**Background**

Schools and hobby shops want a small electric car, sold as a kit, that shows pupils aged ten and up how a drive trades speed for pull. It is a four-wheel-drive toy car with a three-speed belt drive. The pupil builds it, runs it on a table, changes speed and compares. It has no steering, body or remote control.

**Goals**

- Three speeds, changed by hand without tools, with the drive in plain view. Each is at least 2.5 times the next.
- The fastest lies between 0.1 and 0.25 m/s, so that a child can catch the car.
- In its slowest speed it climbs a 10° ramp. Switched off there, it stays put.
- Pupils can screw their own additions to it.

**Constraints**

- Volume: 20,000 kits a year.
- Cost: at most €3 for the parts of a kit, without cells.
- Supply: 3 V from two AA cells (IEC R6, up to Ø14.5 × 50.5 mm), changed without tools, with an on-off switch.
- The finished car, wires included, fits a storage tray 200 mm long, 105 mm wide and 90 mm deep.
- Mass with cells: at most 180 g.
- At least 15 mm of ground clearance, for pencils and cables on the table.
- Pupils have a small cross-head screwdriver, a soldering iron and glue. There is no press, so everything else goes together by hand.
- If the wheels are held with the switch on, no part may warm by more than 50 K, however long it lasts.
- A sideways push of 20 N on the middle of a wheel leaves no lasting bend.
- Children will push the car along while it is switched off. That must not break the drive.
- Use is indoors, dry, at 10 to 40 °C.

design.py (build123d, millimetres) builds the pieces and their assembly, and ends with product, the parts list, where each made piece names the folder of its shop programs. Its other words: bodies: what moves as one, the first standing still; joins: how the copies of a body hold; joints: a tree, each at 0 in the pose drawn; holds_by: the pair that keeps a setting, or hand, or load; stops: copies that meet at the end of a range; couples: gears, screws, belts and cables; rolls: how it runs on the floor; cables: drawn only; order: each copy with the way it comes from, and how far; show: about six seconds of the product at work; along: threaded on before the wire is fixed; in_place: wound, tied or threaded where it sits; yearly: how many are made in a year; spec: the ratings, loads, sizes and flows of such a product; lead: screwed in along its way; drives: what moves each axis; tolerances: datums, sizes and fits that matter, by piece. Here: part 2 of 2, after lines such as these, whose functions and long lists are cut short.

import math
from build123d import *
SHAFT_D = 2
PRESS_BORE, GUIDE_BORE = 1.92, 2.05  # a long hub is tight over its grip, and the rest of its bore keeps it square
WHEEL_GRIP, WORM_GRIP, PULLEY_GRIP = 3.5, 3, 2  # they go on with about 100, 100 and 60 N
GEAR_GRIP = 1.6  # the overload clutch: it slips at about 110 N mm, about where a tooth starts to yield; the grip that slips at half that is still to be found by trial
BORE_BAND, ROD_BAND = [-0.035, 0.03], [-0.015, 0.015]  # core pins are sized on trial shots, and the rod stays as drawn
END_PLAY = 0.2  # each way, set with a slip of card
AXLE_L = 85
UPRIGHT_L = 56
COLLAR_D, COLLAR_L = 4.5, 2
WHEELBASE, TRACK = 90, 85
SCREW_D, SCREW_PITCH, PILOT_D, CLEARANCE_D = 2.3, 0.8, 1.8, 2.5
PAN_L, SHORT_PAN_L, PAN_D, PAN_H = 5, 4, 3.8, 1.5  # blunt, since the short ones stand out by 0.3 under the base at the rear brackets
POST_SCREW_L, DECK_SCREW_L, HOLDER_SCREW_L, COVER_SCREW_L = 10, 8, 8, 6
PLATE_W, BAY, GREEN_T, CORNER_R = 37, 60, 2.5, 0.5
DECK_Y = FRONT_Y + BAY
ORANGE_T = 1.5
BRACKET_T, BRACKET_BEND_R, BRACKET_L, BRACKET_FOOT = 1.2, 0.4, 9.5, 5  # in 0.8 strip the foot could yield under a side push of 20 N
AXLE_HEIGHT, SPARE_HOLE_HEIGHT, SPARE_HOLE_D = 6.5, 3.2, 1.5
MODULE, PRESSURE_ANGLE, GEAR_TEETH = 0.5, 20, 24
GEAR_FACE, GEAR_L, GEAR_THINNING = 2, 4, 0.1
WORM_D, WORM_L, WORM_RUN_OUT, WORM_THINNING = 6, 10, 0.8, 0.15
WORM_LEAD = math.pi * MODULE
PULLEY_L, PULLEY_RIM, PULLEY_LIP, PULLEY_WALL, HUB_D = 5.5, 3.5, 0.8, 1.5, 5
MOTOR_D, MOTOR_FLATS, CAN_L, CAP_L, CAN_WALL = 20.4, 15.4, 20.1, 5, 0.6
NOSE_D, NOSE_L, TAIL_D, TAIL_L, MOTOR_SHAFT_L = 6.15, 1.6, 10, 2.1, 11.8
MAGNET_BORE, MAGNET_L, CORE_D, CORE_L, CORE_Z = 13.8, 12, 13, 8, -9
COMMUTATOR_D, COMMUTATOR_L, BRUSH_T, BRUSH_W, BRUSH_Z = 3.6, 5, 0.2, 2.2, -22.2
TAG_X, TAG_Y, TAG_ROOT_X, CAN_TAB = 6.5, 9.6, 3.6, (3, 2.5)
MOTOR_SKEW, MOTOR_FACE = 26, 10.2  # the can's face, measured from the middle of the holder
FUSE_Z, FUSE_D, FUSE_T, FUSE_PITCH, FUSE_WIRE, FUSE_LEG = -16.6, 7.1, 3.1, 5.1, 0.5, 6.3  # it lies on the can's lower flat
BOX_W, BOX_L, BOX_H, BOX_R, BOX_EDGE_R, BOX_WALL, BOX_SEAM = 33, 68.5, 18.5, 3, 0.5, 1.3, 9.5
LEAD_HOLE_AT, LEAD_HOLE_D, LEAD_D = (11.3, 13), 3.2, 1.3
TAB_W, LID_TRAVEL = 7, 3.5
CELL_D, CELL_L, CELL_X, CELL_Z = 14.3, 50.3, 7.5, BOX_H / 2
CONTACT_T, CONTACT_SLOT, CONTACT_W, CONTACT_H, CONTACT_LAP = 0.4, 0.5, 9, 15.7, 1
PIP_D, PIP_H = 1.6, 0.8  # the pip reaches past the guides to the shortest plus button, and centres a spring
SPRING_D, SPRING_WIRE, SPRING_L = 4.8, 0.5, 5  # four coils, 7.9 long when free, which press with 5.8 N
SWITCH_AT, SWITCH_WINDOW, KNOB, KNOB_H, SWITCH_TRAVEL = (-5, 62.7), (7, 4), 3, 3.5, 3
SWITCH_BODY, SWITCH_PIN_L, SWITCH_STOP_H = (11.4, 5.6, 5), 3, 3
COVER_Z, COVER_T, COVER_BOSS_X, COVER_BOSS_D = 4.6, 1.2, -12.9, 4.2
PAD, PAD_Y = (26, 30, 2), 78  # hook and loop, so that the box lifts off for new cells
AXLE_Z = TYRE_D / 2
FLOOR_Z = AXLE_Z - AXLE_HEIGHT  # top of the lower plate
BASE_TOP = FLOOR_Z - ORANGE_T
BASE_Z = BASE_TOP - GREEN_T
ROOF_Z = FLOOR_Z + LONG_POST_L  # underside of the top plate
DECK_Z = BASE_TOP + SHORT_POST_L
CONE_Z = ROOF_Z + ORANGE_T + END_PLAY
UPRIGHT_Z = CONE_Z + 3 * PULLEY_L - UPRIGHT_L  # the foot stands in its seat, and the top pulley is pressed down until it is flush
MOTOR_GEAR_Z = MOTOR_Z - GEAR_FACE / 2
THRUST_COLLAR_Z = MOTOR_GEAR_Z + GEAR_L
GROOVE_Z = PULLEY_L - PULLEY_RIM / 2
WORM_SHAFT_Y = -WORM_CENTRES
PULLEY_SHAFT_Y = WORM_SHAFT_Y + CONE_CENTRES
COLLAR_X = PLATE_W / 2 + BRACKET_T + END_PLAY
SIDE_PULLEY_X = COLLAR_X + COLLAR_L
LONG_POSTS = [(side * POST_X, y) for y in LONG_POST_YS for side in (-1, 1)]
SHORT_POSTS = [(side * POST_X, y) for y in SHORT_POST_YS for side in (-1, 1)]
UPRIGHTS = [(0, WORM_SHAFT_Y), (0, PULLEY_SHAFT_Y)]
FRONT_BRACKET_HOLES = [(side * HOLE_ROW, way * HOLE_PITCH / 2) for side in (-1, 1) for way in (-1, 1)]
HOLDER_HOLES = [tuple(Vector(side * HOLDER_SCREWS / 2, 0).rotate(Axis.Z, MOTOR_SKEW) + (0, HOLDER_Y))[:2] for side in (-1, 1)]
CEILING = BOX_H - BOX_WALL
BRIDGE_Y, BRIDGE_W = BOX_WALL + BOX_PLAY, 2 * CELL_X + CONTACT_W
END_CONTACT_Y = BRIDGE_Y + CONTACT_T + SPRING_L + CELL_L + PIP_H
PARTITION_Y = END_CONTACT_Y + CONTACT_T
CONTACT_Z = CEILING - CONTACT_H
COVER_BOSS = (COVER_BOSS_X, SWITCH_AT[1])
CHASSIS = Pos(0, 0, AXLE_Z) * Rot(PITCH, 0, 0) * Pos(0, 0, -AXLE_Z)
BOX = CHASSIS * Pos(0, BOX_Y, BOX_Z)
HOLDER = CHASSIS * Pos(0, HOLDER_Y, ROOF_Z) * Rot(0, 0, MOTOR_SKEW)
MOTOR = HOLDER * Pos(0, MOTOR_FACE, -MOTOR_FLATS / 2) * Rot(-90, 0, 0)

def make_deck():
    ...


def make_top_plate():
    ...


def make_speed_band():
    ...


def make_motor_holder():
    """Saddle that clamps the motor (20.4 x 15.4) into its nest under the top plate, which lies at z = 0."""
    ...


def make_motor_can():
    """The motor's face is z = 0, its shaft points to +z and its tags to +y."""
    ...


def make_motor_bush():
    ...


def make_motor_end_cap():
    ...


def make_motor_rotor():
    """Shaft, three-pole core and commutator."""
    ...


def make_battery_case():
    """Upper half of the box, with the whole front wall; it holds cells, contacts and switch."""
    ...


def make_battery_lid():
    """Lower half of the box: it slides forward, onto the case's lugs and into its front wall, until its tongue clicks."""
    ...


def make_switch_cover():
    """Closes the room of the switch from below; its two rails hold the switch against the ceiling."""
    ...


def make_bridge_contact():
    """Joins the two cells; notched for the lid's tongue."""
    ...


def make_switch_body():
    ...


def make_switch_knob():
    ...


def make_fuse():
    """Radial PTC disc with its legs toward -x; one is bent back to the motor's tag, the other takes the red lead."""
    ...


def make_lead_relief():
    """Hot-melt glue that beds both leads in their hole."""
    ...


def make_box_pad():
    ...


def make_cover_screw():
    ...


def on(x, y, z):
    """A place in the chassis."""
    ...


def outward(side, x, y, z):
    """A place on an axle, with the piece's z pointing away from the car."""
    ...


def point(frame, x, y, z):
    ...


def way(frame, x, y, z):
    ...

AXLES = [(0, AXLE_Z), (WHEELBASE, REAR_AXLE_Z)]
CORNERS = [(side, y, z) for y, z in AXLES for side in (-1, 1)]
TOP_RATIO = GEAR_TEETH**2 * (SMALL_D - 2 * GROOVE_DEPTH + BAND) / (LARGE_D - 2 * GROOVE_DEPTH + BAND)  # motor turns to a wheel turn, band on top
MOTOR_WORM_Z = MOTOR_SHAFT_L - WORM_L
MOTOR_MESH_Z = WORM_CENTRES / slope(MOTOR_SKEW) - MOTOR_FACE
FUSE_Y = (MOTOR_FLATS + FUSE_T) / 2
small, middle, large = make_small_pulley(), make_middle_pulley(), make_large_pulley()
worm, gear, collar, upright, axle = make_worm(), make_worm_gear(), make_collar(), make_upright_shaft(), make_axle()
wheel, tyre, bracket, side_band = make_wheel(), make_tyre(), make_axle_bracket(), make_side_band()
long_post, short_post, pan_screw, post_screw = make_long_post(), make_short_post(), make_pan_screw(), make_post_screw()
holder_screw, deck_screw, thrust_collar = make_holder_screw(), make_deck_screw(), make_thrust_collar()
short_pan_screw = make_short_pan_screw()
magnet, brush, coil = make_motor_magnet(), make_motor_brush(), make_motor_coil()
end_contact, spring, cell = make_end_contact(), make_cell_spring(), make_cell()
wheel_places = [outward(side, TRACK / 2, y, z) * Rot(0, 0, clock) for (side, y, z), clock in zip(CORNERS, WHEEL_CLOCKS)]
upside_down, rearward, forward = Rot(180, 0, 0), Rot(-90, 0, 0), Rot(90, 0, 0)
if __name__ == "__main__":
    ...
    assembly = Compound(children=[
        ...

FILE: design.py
        on(0, 0, ROOF_Z) * make_top_plate(),  # Top plate-1
        on(0, DECK_Y, DECK_Z) * make_deck(),  # Deck-1
        *[on(x, y, FLOOR_Z) * long_post for x, y in LONG_POSTS],  # Long post
        *[on(x, y, BASE_TOP) * short_post for x, y in SHORT_POSTS],  # Short post
        *[on(x, y, BASE_Z) * upside_down * post_screw for x, y in LONG_POSTS],  # Post screw
        *[on(x, y, ROOF_Z + ORANGE_T) * post_screw for x, y in LONG_POSTS],  # Post screw
        *[on(x, y, BASE_Z) * upside_down * deck_screw for x, y in SHORT_POSTS],  # Deck screw
        *[on(x, y, DECK_Z + GREEN_T) * deck_screw for x, y in SHORT_POSTS],  # Deck screw
        *[on(side * PLATE_W / 2, y, z - AXLE_HEIGHT) * Rot(0, 0, 90 - side * 90) * bracket for side, y, z in CORNERS],  # Axle bracket
        *[on(x, y, FLOOR_Z + BRACKET_T) * pan_screw for x, y in FRONT_BRACKET_HOLES],  # Pan screw
        *[on(x, WHEELBASE + y, BASE_TOP + BRACKET_T) * short_pan_screw for x, y in FRONT_BRACKET_HOLES],  # Short pan screw
        *[on(x, y, ROOF_Z + ORANGE_T) * holder_screw for x, y in HOLDER_HOLES],  # Holder screw
        *[outward(1, -AXLE_L / 2, y, z) * axle for y, z in AXLES],  # Axle
        *[outward(side, COLLAR_X, y, z) * collar for side, y, z in CORNERS],  # Collar
        *[outward(side, SIDE_PULLEY_X, y, z) * middle for side, y, z in CORNERS],  # Middle pulley
        *[Pos(side * (SIDE_PULLEY_X + GROOVE_Z), 0, AXLE_Z) * Rot(0, 90, 0) * side_band for side in (-1, 1)],  # Side band
        *[place * wheel for place in wheel_places],  # Wheel
        *[place * tyre for place in wheel_places],  # Tyre
        outward(1, -GEAR_FACE / 2, 0, AXLE_Z) * gear,  # Worm gear-1
        *[on(x, y, UPRIGHT_Z) * upright for x, y in UPRIGHTS],  # Upright shaft
        *[on(x, y, THRUST_COLLAR_Z) * thrust_collar for x, y in UPRIGHTS],  # Thrust collar
        on(0, WORM_SHAFT_Y, FLOOR_Z + END_PLAY) * Rot(0, 0, 90 - 360 * (AXLE_HEIGHT - END_PLAY) / WORM_LEAD) * worm,  # Worm-1
        on(0, WORM_SHAFT_Y, CONE_Z) * large,  # Large pulley-1
        on(0, WORM_SHAFT_Y, CONE_Z + PULLEY_L) * middle,  # Middle pulley-5
        on(0, WORM_SHAFT_Y, CONE_Z + 2 * PULLEY_L) * small,  # Small pulley-1
        on(0, PULLEY_SHAFT_Y, MOTOR_GEAR_Z) * Rot(0, 0, MOTOR_SKEW) * gear,  # Worm gear-2
        on(0, PULLEY_SHAFT_Y, CONE_Z) * small,  # Small pulley-2
        on(0, PULLEY_SHAFT_Y, CONE_Z + PULLEY_L) * middle,  # Middle pulley-6
        on(0, PULLEY_SHAFT_Y, CONE_Z + 2 * PULLEY_L) * large,  # Large pulley-2
        on(0, WORM_SHAFT_Y, CONE_Z + 2 * PULLEY_L + GROOVE_Z) * make_speed_band(),  # Speed band-1
        HOLDER * make_motor_holder(),  # Motor holder-1
        MOTOR * make_motor_can(),  # Motor can-1
        MOTOR * Pos(0, 0, NOSE_L - CAN_WALL) * make_motor_bush(),  # Motor bush-1
        *[MOTOR * Pos(0, 0, CORE_Z) * Rot(0, 0, turn) * magnet for turn in (0, 180)],  # Motor magnet
        MOTOR * Pos(0, 0, -CAN_L) * make_motor_end_cap(),  # Motor end cap-1
        *[MOTOR * Pos(0, 0, BRUSH_Z) * Rot(0, turn, 0) * brush for turn in (0, 180)],  # Motor brush
        MOTOR * make_motor_rotor(),  # Motor rotor-1
        *[MOTOR * Pos(0, 0, CORE_Z) * Rot(0, 0, turn) * coil for turn in (0, 120, 240)],  # Motor coil
        MOTOR * Pos(0, 0, MOTOR_WORM_Z) * Rot(0, 0, -360 * (MOTOR_MESH_Z - MOTOR_WORM_Z) / WORM_LEAD) * worm,  # Worm-2
        MOTOR * Pos(0, FUSE_Y, FUSE_Z) * make_fuse(),  # Fuse-1
        on(0, PAD_Y, DECK_Z + GREEN_T) * make_box_pad(),  # Box pad-1
        BOX * make_battery_lid(),  # Battery lid-1
        BOX * make_battery_case(),  # Battery case-1
        BOX * Pos(0, BRIDGE_Y, CONTACT_Z) * Rot(0, 0, 180) * forward * make_bridge_contact(),  # Bridge contact-1
        *[BOX * Pos(side * CELL_X, PARTITION_Y, CONTACT_Z) * forward * end_contact for side in (-1, 1)],  # End contact
        BOX * Pos(-CELL_X, END_CONTACT_Y, CELL_Z) * forward * spring,  # Cell spring-1
        BOX * Pos(CELL_X, BRIDGE_Y + CONTACT_T, CELL_Z) * rearward * spring,  # Cell spring-2
        BOX * Pos(-CELL_X, END_CONTACT_Y - SPRING_L, CELL_Z) * forward * cell,  # Cell-1
        BOX * Pos(CELL_X, END_CONTACT_Y - PIP_H - CELL_L, CELL_Z) * rearward * cell,  # Cell-2
        BOX * Pos(*SWITCH_AT, CEILING) * make_switch_body(),  # Switch body-1
        BOX * Pos(SWITCH_AT[0] - SWITCH_TRAVEL / 2, SWITCH_AT[1], CEILING) * make_switch_knob(),  # Switch knob-1
        BOX * Pos(LEAD_HOLE_AT[0], BOX_L - BOX_EDGE_R, LEAD_HOLE_AT[1]) * forward * make_lead_relief(),  # Lead relief-1
        BOX * Pos(0, 0, COVER_Z) * make_switch_cover(),  # Switch cover-1
        BOX * Pos(*COVER_BOSS, COVER_Z) * upside_down * make_cover_screw(),  # Cover screw-1
    ])


def copies(name, *numbers):
    return [f"{name}-{n}" for n in numbers]


def made(name, material, finish):
    return {name: {"folder": name.lower().replace(" ", "_"), "material": material, "finish": finish}}


def held(diameter, z, band):
    """The band of a round face about the piece's z axis."""
    return {"features": [{"at": [diameter / 2, 0, z], "size": band}]}


def screw_thread(length):
    return [{"male": True, "d": SCREW_D, "pitch": -SCREW_PITCH, "from": [0, 0, 0], "to": [0, 0, -length]}]


def lead(colour, in_box, in_chassis=(), on_motor=()):
    """A wire that runs smoothly from the battery box through the chassis to the motor."""
    places = [Vector(point(frame, *p)) for frame, path in ((BOX, in_box), (CHASSIS, in_chassis), (MOTOR, on_motor)) for p in path]
    steps = [(b - a).normalized() for a, b in zip(places, places[1:])]
    ways = [steps[0], *((a + b).normalized() for a, b in zip(steps, steps[1:])), steps[-1]]
    return {"d": LEAD_D, "finish": colour, "through": [["frame", list(p), list(w)] for p, w in zip(places, ways)]}


# The leads loop out behind the box, pass under the deck, and their spare length is coiled in the tower
PIN_Z = CEILING - SWITCH_BODY[2] - SWITCH_PIN_L / 2
LEAD_X, RED_Z, BLACK_Z = LEAD_HOLE_AT[0], LEAD_HOLE_AT[1] + LEAD_D / 2, LEAD_HOLE_AT[1] - LEAD_D / 2
LINK_IN_BOX = [(-CELL_X, PARTITION_Y, PIN_Z + 0.8), (SWITCH_AT[0] - 0.2, SWITCH_AT[1] - 0.5, PIN_Z)]
RED_IN_BOX = [(CELL_X, PARTITION_Y, RED_Z), (8, 60.5, RED_Z), (10.4, 63.6, RED_Z), (LEAD_X, 66.8, RED_Z), (LEAD_X, BOX_L + 2, RED_Z)]
BLACK_IN_BOX = [(SWITCH_AT[0] + SWITCH_TRAVEL + 0.2, SWITCH_AT[1], PIN_Z), (2.5, 61.9, 10.8), (6.5, 61.8, 11.2), (10, 63.4, 12), (LEAD_X, 66.8, BLACK_Z),
                (LEAD_X, BOX_L + 2, BLACK_Z)]
RED_LOOP = [(14, 125, 58.5), (16.5, 133, 54.5), (15, 140, 48.5), (10, 144, 41.5), (2, 146, 35.5), (-6, 143, 31.5), (-10, 135, 27.5), (-12, 125, 26.5),
            (-11, 112, 28.5), (-7.3, 99, 32.5), (-3, 88, 34), (2, 65, 32.5)]
BLACK_LOOP = [(12, 126, 55.5), (13, 134, 50.5), (12, 140, 43.5), (8, 143, 35.5), (0, 143, 29.5), (-7, 137, 25.5), (-10, 127, 24.5), (-10, 112, 27),
              (-6, 99, 31.5), (-1, 88, 33.5), (4, 65, 34.5)]
RED_COIL = [(4.5, 47, 33), (6.5, 37, 33), (11.5, 29, 29.5), (14, 20, 26.8), (10.5, 14.5, 27), (5, 12.5, 29.8), (0.5, 14, 34.5), (-0.5, 20, 39.5), (3.5, 27.5, 41),
            (10, 30, 40.5), (15, 28, 36), (17.5, 23, 31.5), (17.5, 16, 29), (15, 10, 29), (10.5, 6.5, 31), (6.5, 4, 34.5), (3, 2.5, 38.6), (-0.6, 3, 40.5), (-3, 5.4, 41.6)]
BLACK_COIL = [(4.5, 47, 35.5), (5.5, 38, 36), (10, 31, 35), (15, 24, 30.5), (16.5, 15, 27), (13.5, 7.5, 27), (7.5, 5.5, 29), (4, 9, 32.5), (3, 15, 36.5),
              (3.5, 22, 40.5), (6, 27.5, 45), (9.5, 31.2, 47.2), (13.5, 33.2, 46.2), (16.3, 33, 42.3), (17, 31.5, 37), (16.5, 28, 30.5), (14.5, 22, 28.6), (11.5, 15.5, 30),
              (9, 10.5, 34.5), (9.5, 8, 39.5)]

GREEN, ORANGE, YELLOW, RED = "#72ee1e plastic", "#ff7000 plastic", "#ffc400 plastic", "#e8231a plastic"
WHITE, NATURAL, MILKY, BLACK = "#fdfcf8 plastic", "#ebe6e3 plastic", "#f3e6e2 translucent plastic", "#1e1e22 plastic"
MOTOR_NAME = "DC motor size 130, 3 V 0.75 W, 9700 rpm at 0.74 mN m"
BOX_NAME = "covered battery box for 2 AA cells, 68.5 x 33 x 18.5, with slide switch 3 A 6 V and leads"
UP, DOWN, RIGHT, LEFT = way(CHASSIS, 0, 0, 1), way(CHASSIS, 0, 0, -1), [1, 0, 0], [-1, 0, 0]
REAR, MOTOR_AXIS = way(CHASSIS, 0, 1, 0), way(MOTOR, 0, 0, 1)
MOTOR_FIXED = ["Motor can-1", "Motor bush-1", "Motor end cap-1", *copies("Motor magnet", 1, 2), *copies("Motor brush", 1, 2)]
MOTOR_TURNING = ["Motor rotor-1", *copies("Motor coil", 1, 2, 3)]
BOX_PARTS = ["Battery case-1", "Bridge contact-1", *copies("End contact", 1, 2), *copies("Cell spring", 1, 2), "Switch body-1", "Switch knob-1",
             "Lead relief-1", "Switch cover-1", "Cover screw-1"]
ON_FRONT_AXLE = ["Worm gear-1", *copies("Collar", 1, 2), *copies("Middle pulley", 1, 2), *copies("Wheel", 1, 2)]
ON_REAR_AXLE = [*copies("Collar", 3, 4), *copies("Middle pulley", 3, 4), *copies("Wheel", 3, 4)]
ON_WORM_SHAFT = ["Worm-1", "Thrust collar-1", "Large pulley-1", "Middle pulley-5", "Small pulley-1"]
ON_PULLEY_SHAFT = ["Worm gear-2", "Thrust collar-2", "Small pulley-2", "Middle pulley-6", "Large pulley-2"]

product = {
    "name": "Three-speed belt-drive toy car kit",
    "yearly": 20000,
    "pieces": {
        **made("Base plate", "ABS", GREEN),
        **made("Deck", "ABS", GREEN),
        **made("Lower plate", "ABS", ORANGE),
        **made("Top plate", "ABS", ORANGE),
        **made("Long post", "PP", MILKY),
        **made("Short post", "PP", MILKY),
        **made("Axle bracket", "steel DC01", "nickel"),
        **made("Axle", "steel C45", "nickel"),
        **made("Upright shaft", "steel C45", "nickel"),
        **made("Collar", "PP", NATURAL),
        **made("Thrust collar", "PP", NATURAL),
        **made("Small pulley", "PP", NATURAL),
        **made("Middle pulley", "PP", NATURAL),
        **made("Large pulley", "PP", NATURAL),
        **made("Worm", "PA6", WHITE),
        **made("Worm gear", "acetal (POM)", WHITE),
        **made("Wheel", "PP", WHITE),
        **made("Tyre", "foam", "#1d1a19 rubber"),
        **made("Motor holder", "ABS", YELLOW),
        "Speed band": {"bought": "rubber drive band 1.2 x 1.2, 115 round", "material": "rubber NR", "finish": "black rubber", "grams": 0.2},
        "Side band": {"bought": "rubber drive band 1.2 x 1.2, 200 round", "material": "rubber NR", "finish": "black rubber", "grams": 0.35},
        "Pan screw": {"bought": "pan head tapping screw PB 2.3x5, cross recess", "material": "steel", "finish": "nickel", "threads": screw_thread(PAN_L)},
        "Short pan screw": {"bought": "pan head tapping screw PB 2.3x4, cross recess", "material": "steel", "finish": "nickel", "threads": screw_thread(SHORT_PAN_L)},
        "Holder screw": {"bought": "pan head tapping screw PB 2.3x8, cross recess", "material": "steel", "finish": "nickel", "threads": screw_thread(HOLDER_SCREW_L)},
        "Deck screw": {"bought": "washer head tapping screw PWB 2.3x8, cross recess", "material": "steel", "finish": "nickel", "threads": screw_thread(DECK_SCREW_L)},
        "Post screw": {"bought": "washer head tapping screw PWB 2.3x10, cross recess", "material": "steel", "finish": "nickel", "threads": screw_thread(POST_SCREW_L)},
        "Motor can": {"bought": MOTOR_NAME, "material": "steel", "finish": "zinc steel", "grams": 6.8},
        "Motor bush": {"bought": MOTOR_NAME, "material": "sintered bronze", "finish": "bronze", "grams": 0.2},
        "Motor magnet": {"bought": MOTOR_NAME, "material": "ferrite", "finish": "dark grey", "grams": 2.2},
        "Motor end cap": {"bought": MOTOR_NAME, "material": "PA6", "finish": "#ffb400 plastic", "grams": 1},
        "Motor brush": {"bought": MOTOR_NAME, "material": "phosphor bronze", "finish": "copper", "grams": 0.05},
        "Motor rotor": {"bought": MOTOR_NAME, "material": "steel", "finish": "steel", "grams": 4.6},
        "Motor coil": {"bought": MOTOR_NAME, "material": "copper", "finish": "copper", "grams": 0.65},
        "Cell": {"bought": "CELL AA", "grams": 23},
        "Battery case": {"bought": BOX_NAME, "material": "ABS", "finish": BLACK, "grams": 6.6},
        "Battery lid": {"bought": BOX_NAME, "material": "ABS", "finish": BLACK, "grams": 4.8},
        "Bridge contact": {"bought": BOX_NAME, "material": "steel", "finish": "nickel", "grams": 1.1},
        "End contact": {"bought": BOX_NAME, "material": "steel", "finish": "nickel", "grams": 0.45},
        "Cell spring": {"bought": BOX_NAME, "material": "spring steel", "finish": "nickel", "grams": 0.1},
        "Switch body": {"bought": BOX_NAME, "material": "steel", "finish": "blackened steel", "grams": 0.7},
        "Switch knob": {"bought": BOX_NAME, "material": "acetal (POM)", "finish": BLACK, "grams": 0.1},
        "Switch cover": {"bought": BOX_NAME, "material": "ABS", "finish": BLACK, "grams": 0.3},
        "Cover screw": {"bought": BOX_NAME, "material": "steel", "finish": "nickel", "grams": 0.3, "threads": screw_thread(COVER_SCREW_L)},
        "Lead relief": {"bought": BOX_NAME, "material": "EVA", "finish": BLACK, "grams": 0.01},
        "Fuse": {"bought": "resettable PTC fuse, radial, 6 V, holds 0.75 A, trips at 1.3 A", "material": "epoxy", "finish": "#d9a520 plastic", "grams": 0.2},
        "Box pad": {"bought": "self-adhesive hook and loop pad 26 x 30, 2 thick when closed", "material": "PA6", "finish": "black rubber", "grams": 0.6},
    },
    "bodies": {
        "frame": ["Base plate-1"],
        "front axle": ["Axle-1", *ON_FRONT_AXLE, *copies("Tyre", 1, 2)],
        "rear axle": ["Axle-2", *ON_REAR_AXLE, *copies("Tyre", 3, 4)],
        "worm shaft": ["Upright shaft-1", *ON_WORM_SHAFT],
        "pulley shaft": ["Upright shaft-2", *ON_PULLEY_SHAFT],
        "rotor": [*MOTOR_TURNING, "Worm-2"],
        "knob": ["Switch knob-1"],
    },
    # The motor has no join: the holder's two screws clamp it into its nest under the top plate
    "joins": [
        *[[copy, "Axle-1", "press"] for copy in ON_FRONT_AXLE],
        *[[copy, "Axle-2", "press"] for copy in ON_REAR_AXLE],
        *[[copy, "Upright shaft-1", "press"] for copy in ON_WORM_SHAFT],
        *[[copy, "Upright shaft-2", "press"] for copy in ON_PULLEY_SHAFT],
        *[[f"Tyre-{n}", f"Wheel-{n}", "press"] for n in (1, 2, 3, 4)],
        ["Worm-2", "Motor rotor-1", "press"],
        ["Box pad-1", "Deck-1", "glue"],
        ["Battery lid-1", "Box pad-1", "glue"],
        ["Battery lid-1", "Battery case-1", "snap"],
        ["Fuse-1", "Motor can-1", "glue"],
        ["Fuse-1", "Motor brush-2", "solder"],
    ],
    "joints": [
        {"name": "front axle", "type": "hinge", "on": "frame", "moves": "front axle", "at": point(CHASSIS, 0, *AXLES[0]), "axis": RIGHT},
        {"name": "rear axle", "type": "hinge", "on": "frame", "moves": "rear axle", "at": point(CHASSIS, 0, *AXLES[1]), "axis": RIGHT},
        {"name": "worm shaft", "type": "hinge", "on": "frame", "moves": "worm shaft", "at": point(CHASSIS, 0, WORM_SHAFT_Y, ROOF_Z), "axis": UP},
        {"name": "pulley shaft", "type": "hinge", "on": "frame", "moves": "pulley shaft", "at": point(CHASSIS, 0, PULLEY_SHAFT_Y, ROOF_Z), "axis": UP},
        {"name": "motor", "type": "hinge", "on": "frame", "moves": "rotor", "at": point(MOTOR, 0, 0, 0), "axis": MOTOR_AXIS},
        {"name": "switch", "type": "slide", "on": "frame", "moves": "knob", "at": point(BOX, *SWITCH_AT, CEILING), "axis": RIGHT,
         "range": [0, SWITCH_TRAVEL], "holds_by": ["Switch body-1", "Switch knob-1"]},
    ],
    "stops": [{"joint": "switch", "at": end, "between": ["Switch knob-1", "Switch body-1"]} for end in (0, SWITCH_TRAVEL)],
    "couples": [
        {"follows": "pulley shaft", "drive": "motor", "ratio": 1 / GEAR_TEETH, "between": ["Worm gear-2", "Worm-2"]},
        {"follows": "worm shaft", "drive": "pulley shaft", "between": ["Small pulley-1", "Large pulley-2"], "belt": "Speed band-1"},
        {"follows": "front axle", "drive": "worm shaft", "ratio": 1 / GEAR_TEETH, "between": ["Worm gear-1", "Worm-1"]},
        {"follows": "rear axle", "drive": "front axle", "between": ["Middle pulley-3", "Middle pulley-1"], "belt": "Side band-1"},
        {"follows": "rear axle", "drive": "front axle", "between": ["Middle pulley-4", "Middle pulley-2"], "belt": "Side band-2"},
    ],
    "drives": [{"joint": "motor", "by": ["Motor can-1", "Motor rotor-1"], "rated": 0.00074, "peak": 0.0035, "speed": 58200}],
    "rolls": {"along": [0, -1, 0], "driven_by": "front axle",
              "wheels": [["front axle", "Tyre-1"], ["front axle", "Tyre-2"], ["rear axle", "Tyre-3"], ["rear axle", "Tyre-4"]]},
    # Supply: two AA cells in series, 3 V. There is no driver board. The car draws 0.2 to 0.56 A on the level, most with the band on top, and 1 to 1.5 A with the motor stalled.
    # The fuse holds 0.75 A and trips at 1.3 A. It is glued to the can, whose heat lowers that, so that on weak cells too a stalled motor warms by 45 K at most.
    # The red lead runs from the plus contact to the fuse on one motor tag; the switch, the only stop, lies in the black lead to the other.
    "cables": [
        lead(RED, RED_IN_BOX, RED_LOOP + RED_COIL, [(0.3 - FUSE_LEG, FUSE_Y + FUSE_WIRE / 2, FUSE_Z + FUSE_PITCH / 2)]),
        lead(BLACK, BLACK_IN_BOX, BLACK_LOOP + BLACK_COIL, [(TAG_X, TAG_Y + 0.2, BRUSH_Z)]),
        lead(BLACK, LINK_IN_BOX),
    ],
    "order": [
        {"put": ["Base plate-1"]},
        {"put": ["Lower plate-1"], "from": UP, "travel": 10},
        {"put": copies("Axle bracket", 1, 2, 3, 4), "from": UP, "travel": 15},
        {"put": [*copies("Pan screw", 1, 2, 3, 4), *copies("Short pan screw", 1, 2, 3, 4)], "from": UP, "travel": 15},
        {"put": ["Worm gear-1"], "from": UP, "travel": 20},  # one hand holds it and takes the push, while the other feeds the axle through
        {"put": copies("Axle", 1, 2), "from": LEFT, "travel": 70},
        {"put": copies("Collar", 1, 3), "from": LEFT, "travel": 30},
        {"put": copies("Collar", 2, 4), "from": RIGHT, "travel": 30},
        {"put": copies("Middle pulley", 1, 3), "from": LEFT, "travel": 30},
        {"put": copies("Middle pulley", 2, 4), "from": RIGHT, "travel": 30},
        {"put": copies("Side band", 1, 2), "in_place": "wound"},  # endless bands, stretched over their pulleys
        {"put": [*copies("Long post", 1, 2, 3, 4), *copies("Short post", 1, 2, 3, 4)], "from": UP, "travel": 20},
        {"put": [*copies("Post screw", 1, 2, 3, 4), *copies("Deck screw", 1, 2, 3, 4)], "from": DOWN, "travel": 15},
        {"put": ["Deck-1"], "from": UP, "travel": 25},
        {"put": copies("Deck screw", 5, 6, 7, 8), "from": UP, "travel": 15},
        {"put": ["Box pad-1"], "from": UP, "travel": 10},
        {"group": "battery box", "steps": [
            {"put": BOX_PARTS},
            {"put": copies("Cell", 1, 2), "from": DOWN, "travel": 20},
            {"put": ["Battery lid-1"], "path": [[LID_TRAVEL * v for v in REAR], [2 * BOX_SEAM * v for v in DOWN]]}]},
        {"put": ["@battery box"], "from": UP, "travel": 25},  # its leads are passed under the deck into the open tower
        {"group": "worm spindle", "steps": [
            {"put": ["Upright shaft-1"]},
            {"put": ["Worm-1"], "from": DOWN, "travel": 15},
            {"put": ["Thrust collar-1"], "from": UP, "travel": 25}]},
        {"put": ["@worm spindle"], "from": UP, "travel": 45, "lead": WORM_LEAD, "at": point(CHASSIS, 0, WORM_SHAFT_Y, FLOOR_Z)},
        {"group": "pulley spindle", "steps": [
            {"put": ["Upright shaft-2"]},
            {"put": ["Worm gear-2"], "from": UP, "travel": 30},
            {"put": ["Thrust collar-2"], "from": UP, "travel": 25}]},
        {"put": ["@pulley spindle"], "from": UP, "travel": 45},
        {"group": "roof", "steps": [
            {"put": MOTOR_FIXED + MOTOR_TURNING},
            {"put": ["Worm-2"], "from": MOTOR_AXIS, "travel": 15},
            {"put": ["Fuse-1"], "from": MOTOR_AXIS, "travel": 25},
            {"put": ["Motor holder-1"], "from": DOWN, "travel": 20},
            {"put": ["Top plate-1"], "from": UP, "travel": 10},
            {"put": copies("Holder screw", 1, 2), "from": UP, "travel": 10}]},
        {"put": ["@roof"], "from": UP, "travel": 40},  # the leads are soldered on first, while it lies beside the car with the motor upward
        {"put": copies("Post screw", 5, 6, 7, 8), "from": UP, "travel": 15},
        {"put": ["Large pulley-1", "Small pulley-2"], "from": UP, "travel": 20},
        {"put": copies("Middle pulley", 5, 6), "from": UP, "travel": 15},
        {"put": ["Small pulley-1", "Large pulley-2"], "from": UP, "travel": 10},
        {"put": ["Speed band-1"], "in_place": "wound"},  # likewise stretched on
        *[step for n, side in ((1, LEFT), (2, RIGHT), (3, LEFT), (4, RIGHT)) for step in (
            {"group": f"wheel {n}", "steps": [{"put": [f"Wheel-{n}"]}, {"put": [f"Tyre-{n}"], "from": side, "travel": 12}]},
            {"put": [f"@wheel {n}"], "from": side, "travel": 15})],
    ],
    "show": [
        {"move": {"switch": SWITCH_TRAVEL}, "seconds": 0.6},
        {"move": {"motor": round(2 * 360 * TOP_RATIO)}, "seconds": 5, "steady": True},
        {"move": {"switch": 0}, "seconds": 0.6},
    ],
    "tolerances": {
        **{name: held(SHAFT_D, UPRIGHT_L / 2, ROD_BAND) for name in ("Axle", "Upright shaft")},
        **{name: held(PRESS_BORE, COLLAR_L / 2, BORE_BAND) for name in ("Collar", "Thrust collar")},
        **{f"{size} pulley": held(PRESS_BORE, PULLEY_L - PULLEY_GRIP / 2, BORE_BAND) for size in ("Small", "Middle", "Large")},
        "Worm": held(PRESS_BORE, WORM_L - WORM_GRIP / 2, BORE_BAND),
        "Worm gear": held(PRESS_BORE, GEAR_GRIP / 2, BORE_BAND),
        "Wheel": held(PRESS_BORE, -WHEEL_GRIP / 2, BORE_BAND),
    },
    "spec": {"grams": 155, "size": [93, 153, 79], "volts": 3},
}
